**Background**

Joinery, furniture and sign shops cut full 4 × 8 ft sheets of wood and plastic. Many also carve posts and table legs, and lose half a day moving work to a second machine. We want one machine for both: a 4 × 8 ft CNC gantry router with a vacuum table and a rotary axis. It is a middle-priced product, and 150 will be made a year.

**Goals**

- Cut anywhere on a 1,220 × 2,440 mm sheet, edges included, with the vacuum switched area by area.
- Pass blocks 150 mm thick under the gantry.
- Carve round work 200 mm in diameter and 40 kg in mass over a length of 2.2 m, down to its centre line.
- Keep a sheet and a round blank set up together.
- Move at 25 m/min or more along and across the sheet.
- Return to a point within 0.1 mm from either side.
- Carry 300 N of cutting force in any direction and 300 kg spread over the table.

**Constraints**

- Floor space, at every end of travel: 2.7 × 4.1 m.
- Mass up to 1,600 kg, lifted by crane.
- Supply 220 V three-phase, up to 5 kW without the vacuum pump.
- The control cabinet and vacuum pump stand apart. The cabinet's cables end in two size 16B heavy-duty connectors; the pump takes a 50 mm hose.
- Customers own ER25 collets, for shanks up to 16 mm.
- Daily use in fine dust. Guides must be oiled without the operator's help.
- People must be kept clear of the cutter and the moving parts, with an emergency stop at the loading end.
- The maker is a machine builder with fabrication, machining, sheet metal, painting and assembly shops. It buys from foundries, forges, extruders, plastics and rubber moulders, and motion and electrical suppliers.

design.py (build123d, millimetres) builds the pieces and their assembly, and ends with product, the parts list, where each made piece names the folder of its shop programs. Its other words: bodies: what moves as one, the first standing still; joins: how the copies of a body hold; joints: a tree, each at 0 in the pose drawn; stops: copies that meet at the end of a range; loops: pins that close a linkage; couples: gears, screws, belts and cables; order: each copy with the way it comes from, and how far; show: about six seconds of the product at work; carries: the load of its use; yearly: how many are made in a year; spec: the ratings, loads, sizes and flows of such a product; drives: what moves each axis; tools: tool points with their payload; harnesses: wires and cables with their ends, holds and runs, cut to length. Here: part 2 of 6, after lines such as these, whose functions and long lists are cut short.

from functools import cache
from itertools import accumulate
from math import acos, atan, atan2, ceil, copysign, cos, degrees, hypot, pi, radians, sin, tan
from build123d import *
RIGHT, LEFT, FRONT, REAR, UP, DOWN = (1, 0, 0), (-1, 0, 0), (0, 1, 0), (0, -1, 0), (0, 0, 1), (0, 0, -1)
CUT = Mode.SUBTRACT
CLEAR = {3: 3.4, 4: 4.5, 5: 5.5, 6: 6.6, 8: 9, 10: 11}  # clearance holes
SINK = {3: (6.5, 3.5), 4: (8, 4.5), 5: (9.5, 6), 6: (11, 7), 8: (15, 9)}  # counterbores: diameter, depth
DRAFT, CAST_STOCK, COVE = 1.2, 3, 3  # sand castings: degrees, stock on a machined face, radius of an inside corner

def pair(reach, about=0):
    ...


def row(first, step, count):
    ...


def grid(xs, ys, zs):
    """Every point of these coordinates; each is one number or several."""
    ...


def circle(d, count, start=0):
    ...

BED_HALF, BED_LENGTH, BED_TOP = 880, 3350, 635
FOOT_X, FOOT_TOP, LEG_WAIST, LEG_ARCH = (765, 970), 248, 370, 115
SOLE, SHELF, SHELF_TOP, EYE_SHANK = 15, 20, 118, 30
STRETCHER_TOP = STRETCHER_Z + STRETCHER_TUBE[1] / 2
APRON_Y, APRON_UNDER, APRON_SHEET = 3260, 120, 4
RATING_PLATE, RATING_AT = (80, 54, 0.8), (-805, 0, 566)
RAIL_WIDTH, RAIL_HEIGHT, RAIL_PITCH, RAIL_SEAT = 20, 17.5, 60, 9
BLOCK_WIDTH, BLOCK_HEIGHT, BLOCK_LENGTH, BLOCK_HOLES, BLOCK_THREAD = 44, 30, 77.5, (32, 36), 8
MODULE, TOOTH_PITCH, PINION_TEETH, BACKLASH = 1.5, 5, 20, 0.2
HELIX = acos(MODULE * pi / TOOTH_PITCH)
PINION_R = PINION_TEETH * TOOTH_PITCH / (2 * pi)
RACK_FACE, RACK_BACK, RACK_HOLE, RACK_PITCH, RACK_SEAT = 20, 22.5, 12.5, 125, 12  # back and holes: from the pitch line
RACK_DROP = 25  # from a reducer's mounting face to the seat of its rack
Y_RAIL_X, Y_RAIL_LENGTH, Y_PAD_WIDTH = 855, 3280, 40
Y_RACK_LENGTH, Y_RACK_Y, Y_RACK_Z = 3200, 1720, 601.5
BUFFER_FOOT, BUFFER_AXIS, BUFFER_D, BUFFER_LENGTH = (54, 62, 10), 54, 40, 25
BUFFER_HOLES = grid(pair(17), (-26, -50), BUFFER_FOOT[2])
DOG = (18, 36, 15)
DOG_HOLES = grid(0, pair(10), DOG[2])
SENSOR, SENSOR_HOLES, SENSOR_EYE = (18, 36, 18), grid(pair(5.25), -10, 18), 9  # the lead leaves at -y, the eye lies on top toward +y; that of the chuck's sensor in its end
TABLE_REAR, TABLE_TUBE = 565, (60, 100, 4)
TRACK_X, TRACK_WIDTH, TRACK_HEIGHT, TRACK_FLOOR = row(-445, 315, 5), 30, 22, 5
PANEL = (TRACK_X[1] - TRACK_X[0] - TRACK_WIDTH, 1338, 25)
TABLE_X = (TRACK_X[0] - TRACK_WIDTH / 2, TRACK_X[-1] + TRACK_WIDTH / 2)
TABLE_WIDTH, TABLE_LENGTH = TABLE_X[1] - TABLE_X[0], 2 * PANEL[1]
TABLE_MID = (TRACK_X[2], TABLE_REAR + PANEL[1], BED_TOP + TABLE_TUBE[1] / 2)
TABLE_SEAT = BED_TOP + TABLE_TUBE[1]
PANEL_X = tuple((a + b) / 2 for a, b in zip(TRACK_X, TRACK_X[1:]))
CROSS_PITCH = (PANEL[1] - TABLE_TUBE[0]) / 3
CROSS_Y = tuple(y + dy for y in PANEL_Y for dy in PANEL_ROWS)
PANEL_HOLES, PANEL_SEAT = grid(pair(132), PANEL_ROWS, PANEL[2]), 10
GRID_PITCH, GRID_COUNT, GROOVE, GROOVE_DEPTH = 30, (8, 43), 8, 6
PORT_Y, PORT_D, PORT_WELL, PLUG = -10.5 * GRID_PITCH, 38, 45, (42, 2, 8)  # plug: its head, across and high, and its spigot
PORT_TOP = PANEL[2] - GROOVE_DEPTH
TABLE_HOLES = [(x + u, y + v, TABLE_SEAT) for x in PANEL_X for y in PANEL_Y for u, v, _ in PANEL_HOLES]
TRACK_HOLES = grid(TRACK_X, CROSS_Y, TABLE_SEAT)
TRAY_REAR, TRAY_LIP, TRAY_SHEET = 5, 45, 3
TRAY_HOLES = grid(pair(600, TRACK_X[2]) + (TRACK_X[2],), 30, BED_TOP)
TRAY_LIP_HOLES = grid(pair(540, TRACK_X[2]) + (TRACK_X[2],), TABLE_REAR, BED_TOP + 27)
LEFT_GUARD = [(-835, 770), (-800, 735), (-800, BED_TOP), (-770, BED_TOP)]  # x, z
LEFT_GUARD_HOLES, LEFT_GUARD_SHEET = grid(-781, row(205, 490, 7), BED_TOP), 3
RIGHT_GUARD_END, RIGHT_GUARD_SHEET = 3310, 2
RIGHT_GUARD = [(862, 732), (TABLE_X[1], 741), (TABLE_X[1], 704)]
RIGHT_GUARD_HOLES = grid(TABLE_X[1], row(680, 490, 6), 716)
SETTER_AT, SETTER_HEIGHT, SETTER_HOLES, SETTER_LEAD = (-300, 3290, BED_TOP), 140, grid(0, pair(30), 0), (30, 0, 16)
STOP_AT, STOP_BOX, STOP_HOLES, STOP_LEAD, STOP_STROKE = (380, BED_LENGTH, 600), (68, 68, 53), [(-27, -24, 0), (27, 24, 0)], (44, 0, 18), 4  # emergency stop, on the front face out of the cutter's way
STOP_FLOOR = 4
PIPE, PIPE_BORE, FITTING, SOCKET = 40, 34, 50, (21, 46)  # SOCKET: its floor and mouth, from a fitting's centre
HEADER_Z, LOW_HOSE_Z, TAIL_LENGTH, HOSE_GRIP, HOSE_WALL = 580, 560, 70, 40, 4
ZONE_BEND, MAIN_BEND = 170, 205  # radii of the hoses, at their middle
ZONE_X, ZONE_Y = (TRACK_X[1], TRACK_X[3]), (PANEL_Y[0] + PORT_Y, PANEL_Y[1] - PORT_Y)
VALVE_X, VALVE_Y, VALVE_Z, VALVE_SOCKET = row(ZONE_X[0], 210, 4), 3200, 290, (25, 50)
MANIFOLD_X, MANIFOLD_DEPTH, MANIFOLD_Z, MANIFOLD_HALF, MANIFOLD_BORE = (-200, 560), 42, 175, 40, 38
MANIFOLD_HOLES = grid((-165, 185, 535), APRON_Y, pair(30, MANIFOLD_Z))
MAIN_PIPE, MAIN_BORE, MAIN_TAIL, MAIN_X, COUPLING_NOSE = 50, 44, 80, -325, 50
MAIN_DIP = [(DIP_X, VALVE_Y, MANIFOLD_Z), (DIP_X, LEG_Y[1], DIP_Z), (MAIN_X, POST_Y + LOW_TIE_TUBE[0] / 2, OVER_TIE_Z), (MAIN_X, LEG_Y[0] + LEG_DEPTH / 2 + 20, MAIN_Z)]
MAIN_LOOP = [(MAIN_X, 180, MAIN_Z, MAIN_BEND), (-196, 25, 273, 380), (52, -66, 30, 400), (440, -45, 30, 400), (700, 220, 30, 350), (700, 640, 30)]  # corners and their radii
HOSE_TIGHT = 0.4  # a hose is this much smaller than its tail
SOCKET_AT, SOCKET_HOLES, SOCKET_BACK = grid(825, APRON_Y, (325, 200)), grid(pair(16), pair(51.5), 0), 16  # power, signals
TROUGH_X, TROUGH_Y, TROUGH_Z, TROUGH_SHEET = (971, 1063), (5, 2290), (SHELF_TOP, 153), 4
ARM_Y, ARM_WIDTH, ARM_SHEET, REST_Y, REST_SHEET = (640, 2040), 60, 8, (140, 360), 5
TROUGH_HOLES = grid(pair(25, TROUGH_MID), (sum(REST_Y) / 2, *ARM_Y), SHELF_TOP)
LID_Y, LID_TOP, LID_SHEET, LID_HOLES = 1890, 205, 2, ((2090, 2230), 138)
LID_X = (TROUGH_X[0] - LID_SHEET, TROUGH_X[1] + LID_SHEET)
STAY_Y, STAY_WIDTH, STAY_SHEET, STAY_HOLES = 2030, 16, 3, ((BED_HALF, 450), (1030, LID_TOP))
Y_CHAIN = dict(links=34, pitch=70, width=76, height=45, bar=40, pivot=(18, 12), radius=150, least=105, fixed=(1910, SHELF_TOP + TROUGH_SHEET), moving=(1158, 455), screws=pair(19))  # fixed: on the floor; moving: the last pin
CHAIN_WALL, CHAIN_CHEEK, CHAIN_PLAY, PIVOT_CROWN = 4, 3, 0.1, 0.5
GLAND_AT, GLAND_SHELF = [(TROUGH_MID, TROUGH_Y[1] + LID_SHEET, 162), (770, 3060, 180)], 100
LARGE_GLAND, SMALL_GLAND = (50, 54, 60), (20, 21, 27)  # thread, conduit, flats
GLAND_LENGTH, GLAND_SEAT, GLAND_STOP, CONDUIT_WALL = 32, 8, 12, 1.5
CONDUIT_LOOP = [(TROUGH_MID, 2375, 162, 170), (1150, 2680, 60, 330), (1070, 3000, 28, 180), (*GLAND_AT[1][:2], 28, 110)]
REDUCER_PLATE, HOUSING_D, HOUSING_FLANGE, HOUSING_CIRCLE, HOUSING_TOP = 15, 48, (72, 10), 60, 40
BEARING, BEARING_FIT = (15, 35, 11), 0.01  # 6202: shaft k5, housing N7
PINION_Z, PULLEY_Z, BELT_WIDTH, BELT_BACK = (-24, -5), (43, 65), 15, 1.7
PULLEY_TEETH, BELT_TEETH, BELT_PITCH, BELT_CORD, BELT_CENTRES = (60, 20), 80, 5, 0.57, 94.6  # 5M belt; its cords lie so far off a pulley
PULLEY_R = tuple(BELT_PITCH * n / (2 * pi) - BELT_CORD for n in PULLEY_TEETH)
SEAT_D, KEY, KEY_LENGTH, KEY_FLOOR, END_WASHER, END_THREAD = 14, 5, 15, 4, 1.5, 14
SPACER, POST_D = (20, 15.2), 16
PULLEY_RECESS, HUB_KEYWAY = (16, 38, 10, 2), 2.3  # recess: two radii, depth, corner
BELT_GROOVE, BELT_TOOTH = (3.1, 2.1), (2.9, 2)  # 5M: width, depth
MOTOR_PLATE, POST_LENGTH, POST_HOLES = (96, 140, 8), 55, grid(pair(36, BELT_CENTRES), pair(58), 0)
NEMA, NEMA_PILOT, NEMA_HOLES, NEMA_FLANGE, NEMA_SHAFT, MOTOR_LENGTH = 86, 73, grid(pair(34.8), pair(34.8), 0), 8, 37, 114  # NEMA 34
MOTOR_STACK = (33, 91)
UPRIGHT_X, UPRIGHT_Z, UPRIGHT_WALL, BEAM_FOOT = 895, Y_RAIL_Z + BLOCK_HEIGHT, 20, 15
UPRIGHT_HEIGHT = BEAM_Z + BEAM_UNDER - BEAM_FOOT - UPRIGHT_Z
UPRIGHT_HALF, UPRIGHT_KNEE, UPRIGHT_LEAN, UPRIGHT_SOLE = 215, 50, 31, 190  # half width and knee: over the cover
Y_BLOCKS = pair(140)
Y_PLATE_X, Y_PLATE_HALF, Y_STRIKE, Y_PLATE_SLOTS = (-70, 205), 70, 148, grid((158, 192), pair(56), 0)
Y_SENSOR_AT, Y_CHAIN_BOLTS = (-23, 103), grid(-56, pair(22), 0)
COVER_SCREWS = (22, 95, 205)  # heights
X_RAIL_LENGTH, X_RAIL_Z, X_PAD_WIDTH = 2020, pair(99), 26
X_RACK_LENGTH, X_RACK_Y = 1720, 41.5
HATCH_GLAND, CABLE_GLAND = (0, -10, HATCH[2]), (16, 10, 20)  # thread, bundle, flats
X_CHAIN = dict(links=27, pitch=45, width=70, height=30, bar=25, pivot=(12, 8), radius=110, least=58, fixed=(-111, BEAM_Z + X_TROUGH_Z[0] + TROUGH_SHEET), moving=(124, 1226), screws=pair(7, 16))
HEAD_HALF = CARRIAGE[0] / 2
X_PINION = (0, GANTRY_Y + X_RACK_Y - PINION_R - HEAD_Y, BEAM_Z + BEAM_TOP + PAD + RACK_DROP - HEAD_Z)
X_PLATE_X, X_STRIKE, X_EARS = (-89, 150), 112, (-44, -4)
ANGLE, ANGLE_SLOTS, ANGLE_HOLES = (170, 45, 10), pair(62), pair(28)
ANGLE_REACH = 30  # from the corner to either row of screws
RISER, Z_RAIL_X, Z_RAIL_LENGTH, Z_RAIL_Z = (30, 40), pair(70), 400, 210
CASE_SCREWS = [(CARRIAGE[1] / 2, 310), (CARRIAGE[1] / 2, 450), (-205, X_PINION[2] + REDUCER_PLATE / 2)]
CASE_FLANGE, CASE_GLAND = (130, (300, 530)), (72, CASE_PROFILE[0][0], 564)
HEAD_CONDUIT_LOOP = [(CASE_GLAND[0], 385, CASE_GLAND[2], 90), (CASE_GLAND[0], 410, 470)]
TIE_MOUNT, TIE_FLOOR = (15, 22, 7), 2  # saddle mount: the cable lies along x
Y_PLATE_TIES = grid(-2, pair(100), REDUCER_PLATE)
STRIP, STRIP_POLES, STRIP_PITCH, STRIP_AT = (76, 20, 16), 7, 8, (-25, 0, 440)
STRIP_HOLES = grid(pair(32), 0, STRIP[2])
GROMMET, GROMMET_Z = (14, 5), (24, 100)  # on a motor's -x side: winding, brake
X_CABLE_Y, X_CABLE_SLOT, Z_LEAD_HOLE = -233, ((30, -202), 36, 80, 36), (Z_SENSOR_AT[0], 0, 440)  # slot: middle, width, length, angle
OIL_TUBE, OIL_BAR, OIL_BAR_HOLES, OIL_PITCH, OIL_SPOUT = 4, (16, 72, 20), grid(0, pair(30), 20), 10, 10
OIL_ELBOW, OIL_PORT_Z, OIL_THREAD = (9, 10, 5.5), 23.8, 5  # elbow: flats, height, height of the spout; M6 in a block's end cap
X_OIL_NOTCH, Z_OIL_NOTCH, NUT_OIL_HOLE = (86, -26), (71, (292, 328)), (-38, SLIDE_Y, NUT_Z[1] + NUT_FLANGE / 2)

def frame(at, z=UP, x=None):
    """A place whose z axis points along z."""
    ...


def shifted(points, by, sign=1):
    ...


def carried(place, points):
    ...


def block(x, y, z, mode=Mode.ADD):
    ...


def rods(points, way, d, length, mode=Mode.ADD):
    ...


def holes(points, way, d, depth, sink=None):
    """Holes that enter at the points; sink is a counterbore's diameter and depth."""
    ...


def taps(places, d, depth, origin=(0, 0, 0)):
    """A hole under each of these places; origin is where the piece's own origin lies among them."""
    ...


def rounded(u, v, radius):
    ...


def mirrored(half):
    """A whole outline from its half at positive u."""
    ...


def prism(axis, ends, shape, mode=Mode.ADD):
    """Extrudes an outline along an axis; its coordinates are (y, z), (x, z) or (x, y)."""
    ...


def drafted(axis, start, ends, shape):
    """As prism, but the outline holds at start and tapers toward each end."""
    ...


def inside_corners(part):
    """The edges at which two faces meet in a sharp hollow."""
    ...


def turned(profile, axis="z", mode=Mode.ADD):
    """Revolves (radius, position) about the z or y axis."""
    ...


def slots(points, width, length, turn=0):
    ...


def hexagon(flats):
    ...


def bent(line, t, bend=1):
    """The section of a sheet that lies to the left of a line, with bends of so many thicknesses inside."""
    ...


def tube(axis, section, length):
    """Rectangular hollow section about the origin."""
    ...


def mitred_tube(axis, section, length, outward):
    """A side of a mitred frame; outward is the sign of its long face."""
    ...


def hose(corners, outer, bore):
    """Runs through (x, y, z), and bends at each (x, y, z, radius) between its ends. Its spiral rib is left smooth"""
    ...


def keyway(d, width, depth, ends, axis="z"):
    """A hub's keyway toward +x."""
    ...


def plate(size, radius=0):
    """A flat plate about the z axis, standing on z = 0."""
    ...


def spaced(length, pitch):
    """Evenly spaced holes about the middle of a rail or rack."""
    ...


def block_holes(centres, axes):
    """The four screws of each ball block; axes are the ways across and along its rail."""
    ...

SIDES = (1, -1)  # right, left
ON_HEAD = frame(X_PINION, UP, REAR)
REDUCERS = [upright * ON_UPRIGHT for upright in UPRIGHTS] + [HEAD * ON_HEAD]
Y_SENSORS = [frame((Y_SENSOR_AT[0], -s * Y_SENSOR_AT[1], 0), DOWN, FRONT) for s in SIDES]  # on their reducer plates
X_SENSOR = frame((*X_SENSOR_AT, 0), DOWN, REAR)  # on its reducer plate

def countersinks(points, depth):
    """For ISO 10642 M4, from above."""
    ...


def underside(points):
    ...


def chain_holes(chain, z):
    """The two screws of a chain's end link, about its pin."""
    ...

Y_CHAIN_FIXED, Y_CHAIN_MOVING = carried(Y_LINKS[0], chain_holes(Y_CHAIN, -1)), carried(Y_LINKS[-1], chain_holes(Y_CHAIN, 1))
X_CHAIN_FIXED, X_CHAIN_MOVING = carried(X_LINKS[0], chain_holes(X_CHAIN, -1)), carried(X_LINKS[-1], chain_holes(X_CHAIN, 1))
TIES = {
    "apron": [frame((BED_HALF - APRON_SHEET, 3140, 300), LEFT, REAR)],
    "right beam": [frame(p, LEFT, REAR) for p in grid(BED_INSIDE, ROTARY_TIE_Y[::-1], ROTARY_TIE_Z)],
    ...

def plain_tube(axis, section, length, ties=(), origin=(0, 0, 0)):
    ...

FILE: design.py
def make_gland_shelf():
    """Takes the floor conduit inside the apron"""
    (x, y, z), wall = GLAND_AT[1], BED_HALF - APRON_SHEET
    with BuildPart() as part:
        prism("y", pair(GLAND_SHELF / 2, y), bent([(x - GLAND_SHELF / 2, z), (wall, z), (wall, z + 30)], LID_SHEET))
        holes([GLAND_AT[1]], UP, LARGE_GLAND[0] + 0.5, LID_SHEET)
    return part.part


def make_rating_plate():
    with BuildPart() as part:
        plate(RATING_PLATE, 3)
    return part.part


# ================================================================ table
def table_side_at(side):
    return (TABLE_MID[0] + side * (TABLE_WIDTH - TABLE_TUBE[0]) / 2, *TABLE_MID[1:])


def table_cross_at(y):
    return (TABLE_MID[0], y, TABLE_MID[2])


def table_taps(at, reach):
    """The screw holes of the panels and tracks that fall on the member about this point."""
    holes([p for p in shifted(TABLE_HOLES + TRACK_HOLES, at, -1) if abs(p[0]) < reach[0] and abs(p[1]) < reach[1]], DOWN, 4, TABLE_TUBE[2])


def table_side(side):
    with BuildPart() as part:
        mitred_tube("y", TABLE_TUBE, TABLE_LENGTH, side)
        table_taps(table_side_at(side), (TABLE_TUBE[0] / 2, TABLE_LENGTH / 2))
        if side > 0:
            holes(shifted(RIGHT_GUARD_HOLES, table_side_at(side), -1), LEFT, 4, TABLE_TUBE[2])
    return part.part


def make_table_right_tube():
    return table_side(1)


def make_table_left_tube():
    return table_side(-1)


def make_table_end_tube():
    at = table_cross_at(CROSS_Y[0])
    with BuildPart() as part:
        mitred_tube("x", TABLE_TUBE, TABLE_WIDTH, -1)
        table_taps(at, (TABLE_WIDTH / 2, TABLE_TUBE[0] / 2))
        holes(shifted(TRAY_LIP_HOLES, at, -1), FRONT, 4, TABLE_TUBE[2])
    return part.part


def make_table_cross_tube():
    length = TABLE_WIDTH - 2 * TABLE_TUBE[0]
    with BuildPart() as part:
        tube("x", TABLE_TUBE, length)
        table_taps(table_cross_at(CROSS_Y[1]), (length / 2, TABLE_TUBE[0] / 2))
    return part.part


def make_table_spine():
    return plain_tube("y", TABLE_TUBE, CROSS_PITCH - TABLE_TUBE[0])


def make_table_panel():
    """A field of square lands inside a round-cornered sealing groove, with one port. The user lays 8 mm foam cord in the grooves round the work."""
    width, length = (n * GRID_PITCH for n in GRID_COUNT)
    with BuildPart() as part:
        plate(PANEL)
        holes([(0, PORT_Y, PANEL[2])], DOWN, PORT_D, PANEL[2], (PORT_WELL, GROOVE_DEPTH + 1))
        holes(PANEL_HOLES, DOWN, CLEAR[4], PANEL[2], (SINK[4][0], PANEL_SEAT))
        with BuildSketch(Plane.XY.offset(PANEL[2] - GROOVE_DEPTH)):
            RectangleRounded(width + GROOVE, length + GROOVE, 16 + GROOVE)
            RectangleRounded(width - GROOVE, length - GROOVE, 16, mode=CUT)
        extrude(amount=GROOVE_DEPTH, mode=CUT)
        with Locations((0, 0, PANEL[2])):
            with GridLocations(0, GRID_PITCH, 1, GRID_COUNT[1] - 1):
                Box(width, GROOVE, 2 * GROOVE_DEPTH, mode=CUT)
            with GridLocations(GRID_PITCH, 0, GRID_COUNT[0] - 1, 1):
                Box(GROOVE, length, 2 * GROOVE_DEPTH, mode=CUT)
    return part.part


TRACK_SECTION = mirrored([(TRACK_WIDTH / 2, 0, 0.5), (TRACK_WIDTH / 2, TRACK_HEIGHT, 1), (5, TRACK_HEIGHT, 0.5), (5, TRACK_FLOOR + 8, 0.5), (8.5, TRACK_FLOOR + 8, 0.5), (8.5, TRACK_FLOOR, 0.5)])


def make_t_track():
    """T-slot 10."""
    with BuildPart() as part:
        prism("y", pair(TABLE_LENGTH / 2), TRACK_SECTION)
        countersinks(grid(0, [y - TABLE_MID[1] for y in CROSS_Y], TRACK_FLOOR), TRACK_FLOOR)
    return part.part


def make_tray():
    with BuildPart() as part:
        prism("x", TABLE_X, bent([(TRAY_REAR, 0), (TABLE_REAR, 0), (TABLE_REAR, TRAY_LIP)], TRAY_SHEET))
        holes(underside(TRAY_HOLES), UP, CLEAR[4], TRAY_SHEET)
        holes(shifted(TRAY_LIP_HOLES, (0, 0, -BED_TOP)), REAR, CLEAR[4], TRAY_SHEET)
    return part.part


def make_left_guard():
    with BuildPart() as part:
        prism("y", (0, BED_LENGTH), bent(LEFT_GUARD, LEFT_GUARD_SHEET, 2))
        holes(LEFT_GUARD_HOLES, UP, CLEAR[5], LEFT_GUARD_SHEET)
    return part.part


def make_right_guard():
    with BuildPart() as part:
        prism("y", (TABLE_REAR, RIGHT_GUARD_END), bent(RIGHT_GUARD, RIGHT_GUARD_SHEET))
        holes(RIGHT_GUARD_HOLES, RIGHT, CLEAR[4], RIGHT_GUARD_SHEET)
    return part.part


def make_tool_setter():
    with BuildPart() as part:
        turned([(0, 0), (40, 0), (40, 8), (20, 8), (20, SETTER_HEIGHT - 20), (14, SETTER_HEIGHT - 14), (14, SETTER_HEIGHT), (0, SETTER_HEIGHT)])
        holes(SETTER_HOLES, UP, CLEAR[5], 8)
        rods([SETTER_LEAD], LEFT, 9, 14)
    return part.part


def make_stop_box():
    """Its screws lie in two wells; the cable plugs into an M12 socket at +x."""
    top = STOP_BOX[2]
    with BuildPart() as part:
        plate(STOP_BOX, 5)
        fillet(part.faces().sort_by(Axis.Z)[-1].edges(), 2)
        rods([(0, 0, top)], UP, 29, 12)
        rods([STOP_LEAD], LEFT, 16, 12)
        holes([(0, 0, top + 12)], DOWN, 18.1, 16 + STOP_STROKE)
        holes(shifted(STOP_HOLES, (0, 0, top)), DOWN, CLEAR[4], top, (SINK[4][0], top - STOP_FLOOR))
    return part.part


def make_stop_button():
    """Mushroom 40, standing out; z = 0 on the box's lid."""
    under = 12 + STOP_STROKE
    with BuildPart() as part:
        turned([(0, -4), (9, -4), (9, under), (14, under), (20, under + 6), (20, under + 15, 5), (0, under + 17)])
    return part.part


# ================================================================ vacuum
def ring(outer, bore, length):
    with BuildPart() as part:
        turned([(bore / 2, 0), (outer / 2, 0), (outer / 2, length), (bore / 2, length)])
    return part.part


def make_port():
    """Glued into a table panel from below; z = 0 at its shoulder."""
    end, spigot = HEADER_Z + SOCKET[0] - TABLE_SEAT, PORT_D / 2 - 0.05
    with BuildPart() as part:
        turned([(PIPE_BORE / 2, end), (PIPE / 2, end), (PIPE / 2, 0), (spigot, 0), (spigot, PORT_TOP - 0.5), (spigot - 0.5, PORT_TOP), (PIPE_BORE / 2, PORT_TOP)])
    return part.part


def make_port_plug():
    """Lies in a port that no work covers, and is lifted out of those that are used."""
    r, head, depth, spigot = PLUG[0] / 2, *PLUG[1:], PIPE_BORE / 2 - 0.2
    with BuildPart() as part:
        turned([(0, -depth), (spigot - 1, -depth), (spigot, 1 - depth), (spigot, 0), (r, 0), (r, head), (0, head)])
    return part.part


def fitting(ways):
    with BuildPart() as part:
        Sphere(FITTING / 2 - 1)
        for way in ways:
            rods([(0, 0, 0)], way, FITTING - 4, SOCKET[0])
            rods([Vector(way) * SOCKET[0]], way, FITTING, SOCKET[1] - SOCKET[0])
        Sphere(PIPE_BORE / 2 + 1, mode=CUT)
        for way in ways:
            holes([Vector(way) * SOCKET[1]], -Vector(way), PIPE_BORE, SOCKET[1], (PIPE + 0.1, SOCKET[1] - SOCKET[0]))
    return part.part


def make_elbow():
    return fitting([UP, RIGHT])


def make_tee():
    return fitting([LEFT, RIGHT, FRONT])


def make_header_pipe():
    return ring(PIPE, PIPE_BORE, PANEL_X[1] - ZONE_X[0] - 2 * SOCKET[0])


def make_hose_tail():
    return ring(PIPE, PIPE_BORE, TAIL_LENGTH)


def make_main_tail():
    return ring(MAIN_PIPE, MAIN_BORE, MAIN_TAIL)


def make_manifold():
    """About the bore's axis at x = 0 of the bed."""
    front = APRON_Y - APRON_SHEET - VALVE_Y
    socket = MANIFOLD_Z + MANIFOLD_HALF - (VALVE_Z - VALVE_SOCKET[0] - TAIL_LENGTH)
    with BuildPart() as part:
        block(MANIFOLD_X, (-MANIFOLD_DEPTH, front), pair(MANIFOLD_HALF))
        holes([(MANIFOLD_X[0], 0, 0)], RIGHT, MANIFOLD_BORE, MANIFOLD_X[1] - MANIFOLD_X[0] - 30, (MAIN_PIPE + 0.1, MAIN_TAIL - HOSE_GRIP - 10))
        holes(grid(VALVE_X, 0, MANIFOLD_HALF), DOWN, PIPE_BORE, MANIFOLD_HALF, (PIPE + 0.1, socket))
        holes([(x, front, z - MANIFOLD_Z) for x, _, z in MANIFOLD_HOLES], REAR, 6, 20)
    return part.part


def make_valve_body():
    """The flow runs along z, the stem along y."""
    floor, mouth = VALVE_SOCKET
    with BuildPart() as part:
        turned([(0, -mouth), (27, -mouth), (27, -30), (34, -24), (34, 24), (27, 30), (27, mouth), (0, mouth)])
        rods([(0, 0, 0)], FRONT, 28, 62)
        Sphere(27.1, mode=CUT)
        holes([(0, 0, 0)], FRONT, 14.1, 62)
        for way in (UP, DOWN):
            holes([Vector(way) * mouth], -Vector(way), 32, mouth, (PIPE + 0.1, mouth - floor))
    return part.part


def make_valve_lever():
    """Ball, stem and lever, standing open."""
    with BuildPart() as part:
        Sphere(27)
        rods([(0, 0, 0)], FRONT, 14, 66)
        prism("y", (64, 82), slots([(0, 0)], 24, 96, 90))
        holes([(0, 0, -30)], UP, 32, 60)
    return part.part


def zone_hose(zone_x, zone_y, valve_x):
    start, end = zone_y + SOCKET[0] + TAIL_LENGTH - HOSE_GRIP, VALVE_Z + VALVE_SOCKET[0] + TAIL_LENGTH - HOSE_GRIP
    way = [(zone_x, start, HEADER_Z)]
    if zone_x != valve_x:  # a rear zone's hose passes between the front headers
        way += [(zone_x, start + 200, HEADER_Z), (valve_x, start + 800, LOW_HOSE_Z)]
    way += [(valve_x, VALVE_Y, way[-1][2]), (valve_x, VALVE_Y, end)]
    way = shifted(way, way[-1], -1)
    return hose([way[0], *[(*p, ZONE_BEND) for p in way[1:-1]], way[-1]], PIPE + 2 * HOSE_WALL, PIPE - HOSE_TIGHT)


def make_front_zone_hose():
    return zone_hose(ZONE_X[0], ZONE_Y[1], VALVE_X[0])


def make_rear_left_hose():
    return zone_hose(ZONE_X[0], ZONE_Y[0], VALVE_X[1])


def make_rear_right_hose():
    return zone_hose(ZONE_X[1], ZONE_Y[0], VALVE_X[2])


def make_main_hose():
    """From the manifold under the front leg, over the low tie and the rear leg, down behind it, and along the floor to where the pump takes it."""
    dip = [(MANIFOLD_X[0] - 10, VALVE_Y, MANIFOLD_Z), *[(*p, MAIN_BEND) for p in MAIN_DIP]]
    return hose(dip + MAIN_LOOP, MAIN_PIPE + 2 * HOSE_WALL, MAIN_PIPE - HOSE_TIGHT)


def make_pump_coupling():
    """Cam-and-groove adaptor for the pump's hose; z = 0 at the main hose's end."""
    r, collar, end = MAIN_PIPE / 2, MAIN_PIPE / 2 + HOSE_WALL, COUPLING_NOSE
    with BuildPart() as part:
        turned([(r - 5, -HOSE_GRIP), (r - 1, -HOSE_GRIP), (r, 4 - HOSE_GRIP), (r, 0), (collar, 0), (collar, 8), (r + 1.5, 8), (r + 1.5, end, 3), (r - 5, end)])
        with Locations((0, 0, end - 18)):
            Torus(r + 7, 9, mode=CUT)
    return part.part


def hose_clip(d):
    with BuildPart() as part:
        turned([(d / 2, -6), (d / 2 + 0.8, -6), (d / 2 + 0.8, 6), (d / 2, 6)])
        block((d / 2 + 0.2, d / 2 + 10), pair(9), pair(6))
    return part.part


def make_hose_clip():
    return hose_clip(PIPE + 2 * HOSE_WALL)


def make_main_clip():
    return hose_clip(MAIN_PIPE + 2 * HOSE_WALL)


# ================================================================ cable troughs and chains
def make_trough():
    (x0, x1), (z0, z1) = TROUGH_X, TROUGH_Z
    with BuildPart() as part:
        prism("y", TROUGH_Y, bent([(x0, z1), (x0, z0), (x1, z0), (x1, z1)], TROUGH_SHEET))
        countersinks(shifted(TROUGH_HOLES, (0, 0, TROUGH_SHEET)), TROUGH_SHEET)
        holes(Y_CHAIN_FIXED, DOWN, 4, TROUGH_SHEET)
        taps(TIES["trough"], 4, TROUGH_SHEET)
        holes(grid(x0, *LID_HOLES), RIGHT, 4, x1 - x0)
    return part.part


def make_trough_end():
    """Welded across the trough; it carries the floor conduit's gland, so that the lid comes off alone."""
    (x0, x1), t = LID_X, LID_SHEET
    with BuildPart() as part:
        prism("y", (TROUGH_Y[1], GLAND_AT[0][1]), rounded((x0, x1), (SHELF_TOP, LID_TOP), 2 * t))
        holes([GLAND_AT[0]], REAR, LARGE_GLAND[0] + 0.5, t)
    return part.part


def make_trough_lid():
    (x0, x1), low = LID_X, SHELF_TOP + 4
    with BuildPart() as part:
        prism("y", (LID_Y, TROUGH_Y[1] - 0.5), bent([(x1, low), (x1, LID_TOP), (x0, LID_TOP), (x0, low)], LID_SHEET))
        holes(grid(x0, *LID_HOLES), RIGHT, CLEAR[4], x1 - x0)
        holes(grid(STAY_HOLES[1][0], STAY_Y, LID_TOP), DOWN, CLEAR[5], LID_SHEET)
    return part.part


def make_trough_arm():
    under = SHELF_TOP - ARM_SHEET
    with BuildPart() as part:
        prism("y", pair(ARM_WIDTH / 2), bent([(BED_HALF, STRETCHER_TOP - 8), (BED_HALF, under), (TROUGH_X[1] + 12, under)], ARM_SHEET, 1.5))
        holes([(x, 0, SHELF_TOP) for x, y, _ in TROUGH_HOLES if y == ARM_Y[0]], DOWN, 4, ARM_SHEET)
    return part.part


def make_trough_rest():
    edge = TROUGH_X[1] + 2
    with BuildPart() as part:
        prism("y", REST_Y, bent([(edge, SHELF_TOP - 28), (edge, SHELF_TOP), (FOOT_X[1], SHELF_TOP)], REST_SHEET))
        holes([p for p in TROUGH_HOLES if p[1] < REST_Y[1]], DOWN, 4, REST_SHEET)
    return part.part


def make_trough_stay():
    (x0, z0), (x1, z1) = STAY_HOLES
    with BuildPart() as part:
        prism("y", pair(STAY_WIDTH / 2), bent([(x0, z0 + 12), (x0, z0 - 55), (x1 - 22, z1), (x1 + 12, z1)], STAY_SHEET))
        holes([(x0, 0, z0)], RIGHT, CLEAR[5], STAY_SHEET)
        holes([(x1, 0, z1)], UP, CLEAR[5], STAY_SHEET)
    return part.part


def chain_cheeks(chain, pin, root, inner):
    """A pair of link plates from root to a round end at pin: the inner ones grip the pivots, the outer ones turn on them."""
    h, side, (journal, shank) = chain["height"] / 2, chain["width"] / 2, chain["pivot"]
    faces = (side - CHAIN_CHEEK - CHAIN_PLAY, side - 2 * CHAIN_CHEEK - CHAIN_PLAY) if inner else (side, side - CHAIN_CHEEK)
    with BuildSketch(mode=Mode.PRIVATE) as cheek:
        with Locations(((pin + root) / 2, 0)):
            Rectangle(abs(root - pin), 2 * h - 1)
        with Locations((pin, 0)):
            Circle(h - 0.5)
            Circle(shank / 2 if inner else journal / 2 + CHAIN_PLAY, mode=CUT)
    for s in SIDES:
        prism("y", [s * v for v in faces], cheek.sketch)


def chain_pivot(chain):
    """Pushed in from the side; z = 0 on the link's outer face."""
    (journal, shank), step = (d / 2 for d in chain["pivot"]), -CHAIN_CHEEK - CHAIN_PLAY
    with BuildPart() as part:
        turned([(0, step - CHAIN_CHEEK), (shank, step - CHAIN_CHEEK), (shank, step), (journal, step), (journal, 0), (journal - 1, PIVOT_CROWN), (0, PIVOT_CROWN)])
    return part.part


def chain_frame(chain, ends, bars):
    """The full-thickness middle of a link, with its cross bars above (1) and below (-1)."""
    h, side = chain["height"] / 2, chain["width"] / 2
    for s in SIDES:
        block(ends, (s * side, s * (side - 2 * CHAIN_CHEEK - CHAIN_PLAY)), pair(h))
    for s in bars:
        block(ends, pair(side), (s * h, s * (h - CHAIN_WALL)))


def chain_link(chain):
    """A link of a bridge-type energy chain: its eye at the origin, its pin toward -x."""
    p, h, room = chain["pitch"], chain["height"] / 2, chain["width"] / 2 - 2 * CHAIN_CHEEK - 0.5
    with BuildPart() as part:
        chain_frame(chain, (h - p, -h), SIDES)
        for s in SIDES:
            block(pair(chain["bar"] / 2, -p / 2), pair(room), (s * h, s * (h - CHAIN_WALL)))
        chain_cheeks(chain, 0, -p / 2, False)
        chain_cheeks(chain, -p, -p / 2, True)
    return part.part


def chain_end(chain, side):
    """The end link that is screwed down (-1) or up (1)."""
    p, h = chain["pitch"], chain["height"] / 2
    with BuildPart() as part:
        chain_frame(chain, (h, 0.85 * p), [side])
        chain_cheeks(chain, 0, p / 2, side < 0)
        holes(chain_holes(chain, side), (0, 0, -side), CLEAR[4], CHAIN_WALL)
    return part.part


def make_y_chain_link():
    return chain_link(Y_CHAIN)


def make_y_chain_foot():
    return chain_end(Y_CHAIN, -1)


def make_y_chain_head():
    return chain_end(Y_CHAIN, 1)


def make_y_chain_pivot():
    return chain_pivot(Y_CHAIN)


def make_x_chain_pivot():
    return chain_pivot(X_CHAIN)


def make_x_chain_link():
    return chain_link(X_CHAIN)


def make_x_chain_foot():
    return chain_end(X_CHAIN, -1)


def make_x_chain_head():
    return chain_end(X_CHAIN, 1)


def gland(size, conduit, flats):
    r = conduit / 2 + 4
    with BuildPart() as part:
        prism("z", (0, GLAND_SEAT), hexagon(flats))
        turned([(0, -12), (size / 2, -12), (size / 2, GLAND_SEAT), (r, GLAND_SEAT), (r, GLAND_LENGTH - 2), (r - 2, GLAND_LENGTH), (0, GLAND_LENGTH)])
        holes([(0, 0, GLAND_LENGTH)], DOWN, 0.8 * size, GLAND_LENGTH + 12, (conduit, GLAND_LENGTH - GLAND_STOP))
    return part.part


def gland_nut(size, conduit, flats):
    with BuildPart() as part:
        prism("z", (0, 7), hexagon(flats))
        holes([(0, 0, 0)], UP, size, 7)
    return part.part


def make_conduit_gland():
    return gland(*LARGE_GLAND)


def make_gland_nut():
    return gland_nut(*LARGE_GLAND)


def make_head_gland():
    return gland(*SMALL_GLAND)


def make_head_gland_nut():
    return gland_nut(*SMALL_GLAND)


def make_cable_gland():
    size, cable, flats = CABLE_GLAND
    with BuildPart() as part:
        for ends in ((0, 5), (8, 17)):
            prism("z", ends, hexagon(flats))
        turned([(0, -10), (size / 2, -10), (size / 2, 17), (9.5, 17), (9.5, 23, 4), (0, 23)])
        holes([(0, 0, 23)], DOWN, cable, 33)
    return part.part


def make_cable_gland_nut():
    return gland_nut(*CABLE_GLAND)


def conduit(corners, d):
    """Its corrugations are left smooth"""
    return hose(corners, d + 0.1, d - 2 * CONDUIT_WALL)


def in_gland(at, way):
    return tuple(Vector(at) + Vector(way) * GLAND_STOP)


def make_floor_conduit():
    return conduit([in_gland(GLAND_AT[0], FRONT), *CONDUIT_LOOP, in_gland(GLAND_AT[1], DOWN)], LARGE_GLAND[1])


def make_head_conduit():
    """Leads the spindle's cable from the motor cover into the hood."""
    return conduit([in_gland(CASE_GLAND, FRONT), *HEAD_CONDUIT_LOOP], SMALL_GLAND[1])


def make_socket():
    """Bulkhead housing of a heavy-duty connector, size 16B."""
    with BuildPart() as part:
        plate((43, 113, 4), 4)
        prism("z", (-SOCKET_BACK, 30), rounded(pair(17), pair(42), 4))
        prism("z", (12, 30), rounded(pair(14), pair(39), 2), CUT)
        holes(SOCKET_HOLES, UP, CLEAR[4], 4)
    return part.part


# ================================================================ ways, racks, stops and sensors
def rail_section(play=0.0):
    w, h = RAIL_WIDTH / 2 + play, RAIL_HEIGHT + play
    return mirrored([(w, 0), (w, 5), (w - 3.5, 8), (w - 3.5, 10.5), (w, 13.5), (w, h - 1.5), (w - 1.5, h)])


def rail(length):
    """The caps over its screws are left out"""
    with BuildPart() as part:
        prism("y", pair(length / 2), rail_section())
        holes(grid(0, spaced(length, RAIL_PITCH), RAIL_HEIGHT), DOWN, 6, RAIL_HEIGHT, (9.5, RAIL_HEIGHT - RAIL_SEAT))
    return part.part


def make_y_rail():
    return rail(Y_RAIL_LENGTH)


def make_x_rail():
    return rail(X_RAIL_LENGTH)


def make_z_rail():
    return rail(Z_RAIL_LENGTH)


BLOCK_TAPS = block_holes([(0, 0, BLOCK_HEIGHT)], (RIGHT, FRONT))
BLOCK_PORTS = [frame((0, s * BLOCK_LENGTH / 2, OIL_PORT_Z), (0, s, 0)) for s in SIDES]
NUT_PORT = frame((0, 22, NUT_OIL_HOLE[2]), FRONT, LEFT)


@cache
def make_ball_block():
    """Steel body between two end caps with wipers; z = 0 at the rail's foot."""
    with BuildPart() as part:
        block(pair(BLOCK_WIDTH / 2), pair(25.25), (4.6, BLOCK_HEIGHT))
        prism("y", pair(BLOCK_LENGTH / 2), rounded(pair(BLOCK_WIDTH / 2 - 0.5), (4.8, BLOCK_HEIGHT - 1), 2))
        prism("y", pair(BLOCK_LENGTH / 2), rail_section(0.04), CUT)
        holes(BLOCK_TAPS, DOWN, 5, BLOCK_THREAD)
        taps(BLOCK_PORTS, 6, OIL_THREAD + 1)
    return part.part


def rack(length):
    """Runs along y, seated on z = 0; the teeth point to -x from the pitch line at x = 0, with a gap at the middle. Its butted lengths are drawn as one"""
    flank = tan(radians(20)) / cos(HELIX)
    tip, root = -MODULE, 1.25 * MODULE
    half = lambda x: TOOTH_PITCH / 4 - x * flank
    count, lean = round(length / TOOTH_PITCH / 2) + 2, RACK_FACE * tan(HELIX)
    line = [(x, y + s * half(x) - lean / 2) for y in row(-count * TOOTH_PITCH, TOOTH_PITCH, 2 * count + 1) for x, s in ((tip, -1), (root, -1), (root, 1), (tip, 1))]
    section = Face(Wire.make_polygon(line + [(RACK_BACK, line[-1][1]), (RACK_BACK, line[0][1])]))
    with BuildPart() as part:
        extrude(section, hypot(RACK_FACE, lean), dir=Vector(0, lean, RACK_FACE).normalized(), clean=False)
        with Locations(*grid(RACK_BACK / 2, pair(length / 2 + RACK_FACE), RACK_FACE / 2)):  # sawn square to length
            Box(2 * RACK_FACE, 2 * RACK_FACE, 2 * RACK_FACE, mode=CUT)
        with Locations(*grid(RACK_HOLE, spaced(length, RACK_PITCH), RACK_FACE)):
            CounterBoreHole(CLEAR[6] / 2, SINK[6][0] / 2, RACK_FACE - RACK_SEAT, RACK_FACE)
    return part.part


def make_y_rack():
    return rack(Y_RACK_LENGTH)


def make_x_rack():
    return rack(X_RACK_LENGTH)


@cache
def make_pinion():
    """Involute helical teeth, one of them along +x where it meets the middle of the rack."""
    pressure = atan(tan(radians(20)) / cos(HELIX))
    base, involute = PINION_R * cos(pressure), lambda a: tan(a) - a
    half = lambda r: (TOOTH_PITCH - 2 * BACKLASH) / (4 * PINION_R) + involute(pressure) - involute(acos(min(base / r, 1)))
    radii = (PINION_R - 1.3 * MODULE, base, PINION_R, PINION_R + MODULE)
    twist = tan(HELIX) / PINION_R
    start = twist * (PINION_Z[0] + RACK_DROP - RACK_FACE / 2)
    at = lambda r, a: (r * cos(a), r * sin(a))
    with BuildSketch(Plane.XY.offset(PINION_Z[0])) as teeth:
        with BuildLine():
            for a in row(start, 2 * pi / PINION_TEETH, PINION_TEETH):
                up, down = ([at(r, a + s * half(r)) for r in radii] for s in (-1, 1))
                for flank in (up, down):
                    Line(*flank[:2])
                    ThreePointArc(*flank[1:])
                Line(up[-1], down[-1])
                Line(down[0], at(radii[0], a + 2 * pi / PINION_TEETH - half(radii[0])))
        make_face()
    width = PINION_Z[1] - PINION_Z[0]
    with BuildPart() as part:
        add(Solid.extrude_linear_with_rotation(teeth.sketch.face(), (0, 0, PINION_Z[0]), (0, 0, width), degrees(twist * width)))
        holes([(0, 0, PINION_Z[0])], UP, SEAT_D, width)
        keyway(SEAT_D, KEY, HUB_KEYWAY, PINION_Z)
    return part.part


def bracket_casting():
    """Poured on its sole."""
    (w, length, t), top, sole, face = BUFFER_FOOT, BUFFER_AXIS + 26, -CAST_STOCK, CAST_STOCK + 1
    with BuildPart() as part:
        drafted("z", sole, [top], mirrored([(w / 2 - 4, -16), (w / 2 - 4, face)]))
        fillet(part.faces().sort_by(Axis.Z)[-1].edges().sort_by(SortBy.LENGTH)[:2], 12)
        drafted("z", sole, [t], mirrored([(w / 2, -length, 4), (w / 2, face)]))
        with BuildPart():
            drafted("z", sole, [top], mirrored([(6, -length), (6, 0)]))
            prism("x", pair(w / 2), [(-8, 0), (-8, top - 8), (-22, top - 8), (8 - length, t + 6), (6 - length, 0)], Mode.INTERSECT)
        fillet(inside_corners(part.part), COVE)
    return part.part


def make_buffer_bracket():
    """Stands on z = 0; the buffer sits on its face at y = 0."""
    w, length, t = BUFFER_FOOT
    with BuildPart() as part:
        add(bracket_casting())
        block(pair(w), (-length, 0), (0, 2 * BUFFER_AXIS), Mode.INTERSECT)
        holes(BUFFER_HOLES, DOWN, CLEAR[5], t)
        holes([(0, 0, BUFFER_AXIS)], REAR, 8, 18)
    return part.part


def make_buffer():
    with BuildPart() as part:
        turned([(0, -12), (4, -12), (4, 0), (BUFFER_D / 2, 0), (BUFFER_D / 2, BUFFER_LENGTH, 3), (0, BUFFER_LENGTH)])
    return part.part


def make_sensor():
    with BuildPart() as part:
        plate(SENSOR, 1.5)
        holes(SENSOR_HOLES, DOWN, CLEAR[3], SENSOR[2], (6, SINK[3][1]))
    return part.part


def make_sensor_dog():
    with BuildPart() as part:
        plate(DOG, 2)
        holes(DOG_HOLES, DOWN, CLEAR[4], DOG[2], SINK[4])
    return part.part


def oil_outlets(ways):
    return grid(0, row(-(ways - 1) * OIL_PITCH / 2, OIL_PITCH, ways), OIL_BAR[2] + OIL_SPOUT)


OIL_INLET = (0, OIL_BAR[1] / 2 + OIL_SPOUT, OIL_BAR[2] / 2)


def oil_bar(ways):
    """A distributor: its inlet at the end toward +y, its outlets on top."""
    with BuildPart() as part:
        plate(OIL_BAR, 1)
        rods(oil_outlets(ways), DOWN, 8, OIL_SPOUT)
        rods([OIL_INLET], REAR, 8, OIL_SPOUT)
        holes(oil_outlets(ways), DOWN, OIL_TUBE, OIL_SPOUT + OIL_BAR[2] / 2)
        holes([OIL_INLET], REAR, OIL_TUBE, OIL_SPOUT + OIL_BAR[1] / 2 + (ways - 1) * OIL_PITCH / 2 + OIL_TUBE)
        holes(OIL_BAR_HOLES, DOWN, CLEAR[4], OIL_BAR[2])
    return part.part


def make_right_oil_bar():
    return oil_bar(4)


def make_left_oil_bar():
    return oil_bar(2)


def make_head_oil_bar():
    return oil_bar(5)


def make_oil_elbow():
    """Meters the oil into a block or the nut; the tube leaves toward +x."""
    flats, height, spout = OIL_ELBOW
    with BuildPart() as part:
        plate((flats, flats, height), 1)
        rods([(0, 0, 0)], DOWN, 6, OIL_THREAD)
        rods([(0, 0, spout)], RIGHT, 8, OIL_SPOUT)
        holes([(OIL_SPOUT, 0, spout)], LEFT, OIL_TUBE, OIL_SPOUT + 2)
        holes([(0, 0, spout)], DOWN, 2, spout + OIL_THREAD)
    return part.part


def make_tie_mount():
    """The tie passes under its roof."""
    with BuildPart() as part:
        plate(TIE_MOUNT, 2)
        block(pair(3), pair(TIE_MOUNT[1] / 2), (TIE_MOUNT[2] - 3, TIE_MOUNT[2] - 1.2), CUT)
        holes([(0, 0, TIE_MOUNT[2])], DOWN, CLEAR[4], TIE_MOUNT[2], (8.4, TIE_MOUNT[2] - TIE_FLOOR))
    return part.part


def make_terminal_strip():
    """Each pole runs through along y."""
    poles = row(-(STRIP_POLES - 1) * STRIP_PITCH / 2, STRIP_PITCH, STRIP_POLES)
    with BuildPart() as part:
        plate(STRIP, 2)
        holes(grid(poles, pair(5), STRIP[2]), DOWN, 5, 4)
        for s in SIDES:
            holes(grid(poles, s * STRIP[1] / 2, STRIP[2] / 2), (0, -s, 0), 4, 6)
        holes(STRIP_HOLES, DOWN, CLEAR[4], STRIP[2])
    return part.part


# ================================================================ belt reducer and motors
HOUSING_HOLES = [(u, v, 0) for u, v in circle(HOUSING_CIRCLE, 4, 45)]
KEY_Z = (sum(PINION_Z) / 2, sum(PULLEY_Z) / 2)


def reducer_seats():
    holes([(0, 0, 0)], UP, HOUSING_D, REDUCER_PLATE)
    holes(HOUSING_HOLES + POST_HOLES, UP, 6, REDUCER_PLATE)


def make_y_reducer_plate():
    """Slots and a jack screw set the mesh; the two arms meet the buffers."""
    (low, top), w, arm = Y_PLATE_X, Y_PLATE_HALF, (-42, 10)
    half = [(w, low, 6), (w, arm[0], 8), (Y_STRIKE, arm[0]), (Y_STRIKE, arm[1]), (w, arm[1], 8), (w, top, 6)]
    with BuildPart() as part:
        prism("z", (0, REDUCER_PLATE), [(p[1], p[0], *p[2:]) for p in mirrored(half)])
        reducer_seats()
        prism("z", (0, REDUCER_PLATE), slots(Y_PLATE_SLOTS, CLEAR[8], CLEAR[8] + 5), CUT)
        holes([(top, 0, REDUCER_PLATE / 2)], LEFT, 6, 22)
        holes(Y_CHAIN_BOLTS, UP, 6, REDUCER_PLATE)
        holes(Y_PLATE_TIES, DOWN, 4, REDUCER_PLATE)
        holes([p for place in Y_SENSORS for p in carried(place, underside(SENSOR_HOLES))], UP, 3, 10)
    return part.part

def make_x_reducer_plate():
    """Also the floor of the motor cover; its ears meet the buffers."""
    (front, rear), w = X_PLATE_X, HEAD_HALF
    notch = X_PINION[1] - X_OIL_NOTCH[1]
    half = [(X_OIL_NOTCH[0], front), (X_OIL_NOTCH[0], notch, 6), (w, notch), (w, X_EARS[0], 4), (X_STRIKE, X_EARS[0]), (X_STRIKE, X_EARS[1]), (w, X_EARS[1], 4), (w, rear)]
    with BuildPart() as part:
        prism("z", (0, REDUCER_PLATE), [(p[1], p[0], *p[2:]) for p in mirrored(half)])
        reducer_seats()
        holes(grid(X_PINION[1] + ANGLE_REACH, ANGLE_SLOTS, 0), UP, 8, REDUCER_PLATE)
        holes(carried(X_SENSOR, underside(SENSOR_HOLES)), UP, 3, 10)
        holes(underside(carried(REDUCERS[2].inverse(), X_CHAIN_MOVING)), UP, 4, REDUCER_PLATE)
        (x, y), width, length, angle = X_CABLE_SLOT
        prism("z", (0, REDUCER_PLATE), slots([(X_PINION[1] - y, x)], width, length, 90 + angle), CUT)
        taps([ON_HEAD.inverse() * place for place in TIES["x plate"]], 4, REDUCER_PLATE)
        for s in SIDES:
            holes([(X_PINION[1] - CASE_SCREWS[2][0], s * w, REDUCER_PLATE / 2)], (0, -s, 0), 5, 14)
    return part.part


def make_bearing_housing():
    r, flange, seat = HOUSING_D / 2, HOUSING_FLANGE[0] / 2, (BEARING[1] - BEARING_FIT) / 2
    top, w = REDUCER_PLATE + HOUSING_FLANGE[1], BEARING[2]
    with BuildPart() as part:
        turned([(seat + 0.4, 0), (r - 0.52, 0), (r - 0.02, 0.5), (r - 0.02, REDUCER_PLATE), (flange, REDUCER_PLATE), (flange, top), (r, top), (r, HOUSING_TOP),
                (seat + 0.4, HOUSING_TOP), (seat, HOUSING_TOP - 0.8), (seat, HOUSING_TOP - w), (15.5, HOUSING_TOP - w), (15.5, w), (seat, w), (seat, 0.8)])
        holes(HOUSING_HOLES, UP, CLEAR[6], top)
    return part.part


def make_bearing_inner():
    return ring(21.4, BEARING[0], BEARING[2])


def make_bearing_outer():
    return ring(BEARING[1], 21.5, BEARING[2])


def make_bearing_spacer():
    return ring(*SPACER, HOUSING_TOP - 2 * BEARING[2])


def make_pinion_shaft():
    seat, journal = SEAT_D / 2 - 0.01, (BEARING[0] + BEARING_FIT) / 2
    low, top = PINION_Z[0] + 0.5, PULLEY_Z[1] - 0.5
    with BuildPart() as part:
        turned([(0, low), (seat - 0.5, low), (seat, low + 0.5), (seat, PINION_Z[1]), (10, PINION_Z[1]), (10, 0), (journal, 0), (journal, HOUSING_TOP - 1),
                (seat, HOUSING_TOP - 0.5), (seat, top - 0.5), (seat - 0.5, top), (0, top)])
        prism("x", (KEY_FLOOR, SEAT_D), slots([(0, z) for z in KEY_Z], KEY, KEY_LENGTH, 90), CUT)
        holes([(0, 0, low)], UP, 5, END_THREAD)
        holes([(0, 0, top)], DOWN, 5, END_THREAD)
    return part.part


def key(width, height, length):
    with BuildPart() as part:
        prism("x", (0, height), slots([(0, 0)], width, length, 90))
    return part.part


def make_shaft_key():
    return key(KEY, KEY, KEY_LENGTH)


def make_end_washer():
    return ring(20, 5.3, END_WASHER)


def belt_grooves(radius, count, ends):
    width, depth = BELT_GROOVE
    with BuildSketch(mode=Mode.PRIVATE) as grooves:
        with PolarLocations(radius + 1, count):
            SlotOverall(2 * depth + 2, width)
    prism("z", ends, grooves.sketch, CUT)


def make_large_pulley():
    r, (low, top), (hub, rim, depth, corner) = PULLEY_R[0], PULLEY_Z, PULLEY_RECESS
    with BuildPart() as part:
        turned([(SEAT_D / 2, HOUSING_TOP), (10.5, HOUSING_TOP), (10.5, low), (r, low), (r, top), (rim, top), (rim, top - depth, corner), (hub, top - depth, corner), (hub, top), (SEAT_D / 2, top)])
        belt_grooves(r, PULLEY_TEETH[0], PULLEY_Z)
        keyway(SEAT_D, KEY, HUB_KEYWAY, (HOUSING_TOP, top))
    return part.part


def make_motor_pulley():
    r, (low, top) = PULLEY_R[1], PULLEY_Z
    with BuildPart() as part:
        turned([(SEAT_D / 2, low), (18, low), (18, low + 2), (r, low + 2), (r, top - 2), (18, top - 2), (18, top), (SEAT_D / 2, top)])
        belt_grooves(r, PULLEY_TEETH[1], (low + 2, top - 2))
        keyway(SEAT_D, KEY, HUB_KEYWAY, PULLEY_Z)
        holes([(0, 0, KEY_Z[1])], LEFT, 4, r)
    return part.part


def belt_line(grow):
    """The way round both pulleys, so far outside their rims; it starts behind the large one."""
    lean, (big, small) = acos((PULLEY_R[0] - PULLEY_R[1]) / BELT_CENTRES), (r + grow for r in PULLEY_R)
    a, b = (big * cos(lean), big * sin(lean)), (BELT_CENTRES + small * cos(lean), small * sin(lean))
    with BuildLine(mode=Mode.PRIVATE) as line:
        RadiusArc((-big, 0), a, big)
        Line(a, b)
        ThreePointArc(b, (BELT_CENTRES + small, 0), (b[0], -b[1]))
        Line((b[0], -b[1]), (a[0], -a[1]))
        RadiusArc((a[0], -a[1]), (-big, 0), big)
    return line.wire()


def make_belt():
    (width, depth), cords = BELT_TOOTH, belt_line(BELT_CORD)
    start = cords.param_at_point((-PULLEY_R[0] - BELT_CORD, 0, 0))
    with BuildSketch() as section:
        add(Face(belt_line(BELT_BACK), [belt_line(0)]))
        with Locations(*[Pos(cords @ (t % 1)) * Rot(0, 0, cords.tangent_angle_at(t % 1) + 90) for t in row(start, 1 / BELT_TEETH, BELT_TEETH)]):
            SlotOverall(2 * (BELT_CORD + depth), width)
        add(Face(belt_line(BELT_BACK)), mode=Mode.INTERSECT)
    with BuildPart() as part:
        prism("z", pair(BELT_WIDTH / 2, KEY_Z[1]), section.sketch)
    return part.part


def make_motor_post():
    return ring(POST_D, CLEAR[6], POST_LENGTH)


def nema_seat(points, way, depth):
    """NEMA 34 mount: the pilot's bore at the first point, and the tapped holes at the others."""
    holes(points[:1], way, NEMA_PILOT + 0.1, depth)
    holes(points[1:], way, 6, depth)


def make_motor_plate():
    """Its slots take up the belt."""
    with BuildPart() as part:
        plate(MOTOR_PLATE, 6)
        nema_seat([(0, 0, 0)] + NEMA_HOLES, UP, MOTOR_PLATE[2])
        prism("z", (0, MOTOR_PLATE[2]), slots(shifted(POST_HOLES, (-BELT_CENTRES, 0, 0)), CLEAR[6], CLEAR[6] + 5), CUT)
    return part.part


def motor_case(grommets):
    """NEMA 34: the flange's face is z = 0 and the shaft points to -z."""
    w, notch = NEMA / 2, 28.5
    quarter = [(w, -notch), (w, notch), (notch, notch, 5)]
    stack = [(p[0] * c - p[1] * s, p[0] * s + p[1] * c, *p[2:]) for c, s in ((1, 0), (0, 1), (-1, 0), (0, -1)) for p in quarter]
    with BuildPart() as part:
        plate((NEMA, NEMA, NEMA_FLANGE), 5)
        prism("z", (NEMA_FLANGE, MOTOR_LENGTH), stack)
        with Locations((0, 0, sum(MOTOR_STACK) / 2)), PolarLocations(w, 4):  # the laminations lie just inside the end bells
            Box(1, NEMA, MOTOR_STACK[1] - MOTOR_STACK[0], mode=CUT)
        holes([(0, 0, MOTOR_LENGTH)], DOWN, 26, 1.5)
        holes([(u, v, MOTOR_LENGTH) for u, v in circle(70, 4, 25)], DOWN, 7, 2)
        rods([(0, 0, 0)], DOWN, NEMA_PILOT, 2)
        holes(NEMA_HOLES, UP, 6.5, NEMA_FLANGE)
        holes([(0, 0, -2)], UP, SEAT_D + 0.1, 32)
        rods(grid(-w, 0, grommets), LEFT, *GROMMET)
    return part.part


def make_motor_case():
    return motor_case(GROMMET_Z[0])


def make_z_motor_case():
    return motor_case(GROMMET_Z)


@cache
def make_motor_shaft():
    with BuildPart() as part:
        rods([(0, 0, -NEMA_SHAFT)], UP, SEAT_D, NEMA_SHAFT + 29.9)
        prism("x", (0, SEAT_D / 2 + 2), slots([(0, 13.5 - NEMA_SHAFT)], KEY, 25, 90))
    return part.part


# ================================================================ gantry
def half_width(z, inset=0.0):
    """Of the drive cover at this height, or of what lies so far inside it."""
    knee = UPRIGHT_KNEE - inset * tan(radians(UPRIGHT_LEAN / 2))
    return UPRIGHT_HALF - inset - max(z - knee, 0) * tan(radians(UPRIGHT_LEAN))


def cover_screws(inset=0.0):
    """Point and way of each screw that holds a drive cover to the edge of its upright."""
    lean = radians(UPRIGHT_LEAN)
    ways = [(z, Vector(0, -s * cos(lean), -sin(lean)) if z > UPRIGHT_KNEE else Vector(0, -s, 0), s) for s in SIDES for z in COVER_SCREWS]
    return [(Vector(UPRIGHT_WALL / 2, s * half_width(z), z) + way * inset, way) for z, way, s in ways]


Y_BLOCK_HOLES = block_holes(grid(Y_RAIL_X - UPRIGHT_X, Y_BLOCKS, UPRIGHT_WALL), (RIGHT, FRONT))


SOLE_X, CROWN_UNDER, LAND_RISE = Y_RAIL_X - UPRIGHT_X - BLOCK_WIDTH / 2, UPRIGHT_HEIGHT - UPRIGHT_WALL, 1.5
SOLE_SPOT = 10
# Milled under the beam bolts' heads, from either side: the way out, the floor and the outline
CROWN_LANDS = [(side, floor, rounded(span, (CROWN_UNDER - 12, CROWN_UNDER), 5)) for side, floor, span in ((-1, -14, (-84, -40)), (-1, -14, (40, 84)), (1, 94, pair(40)))]
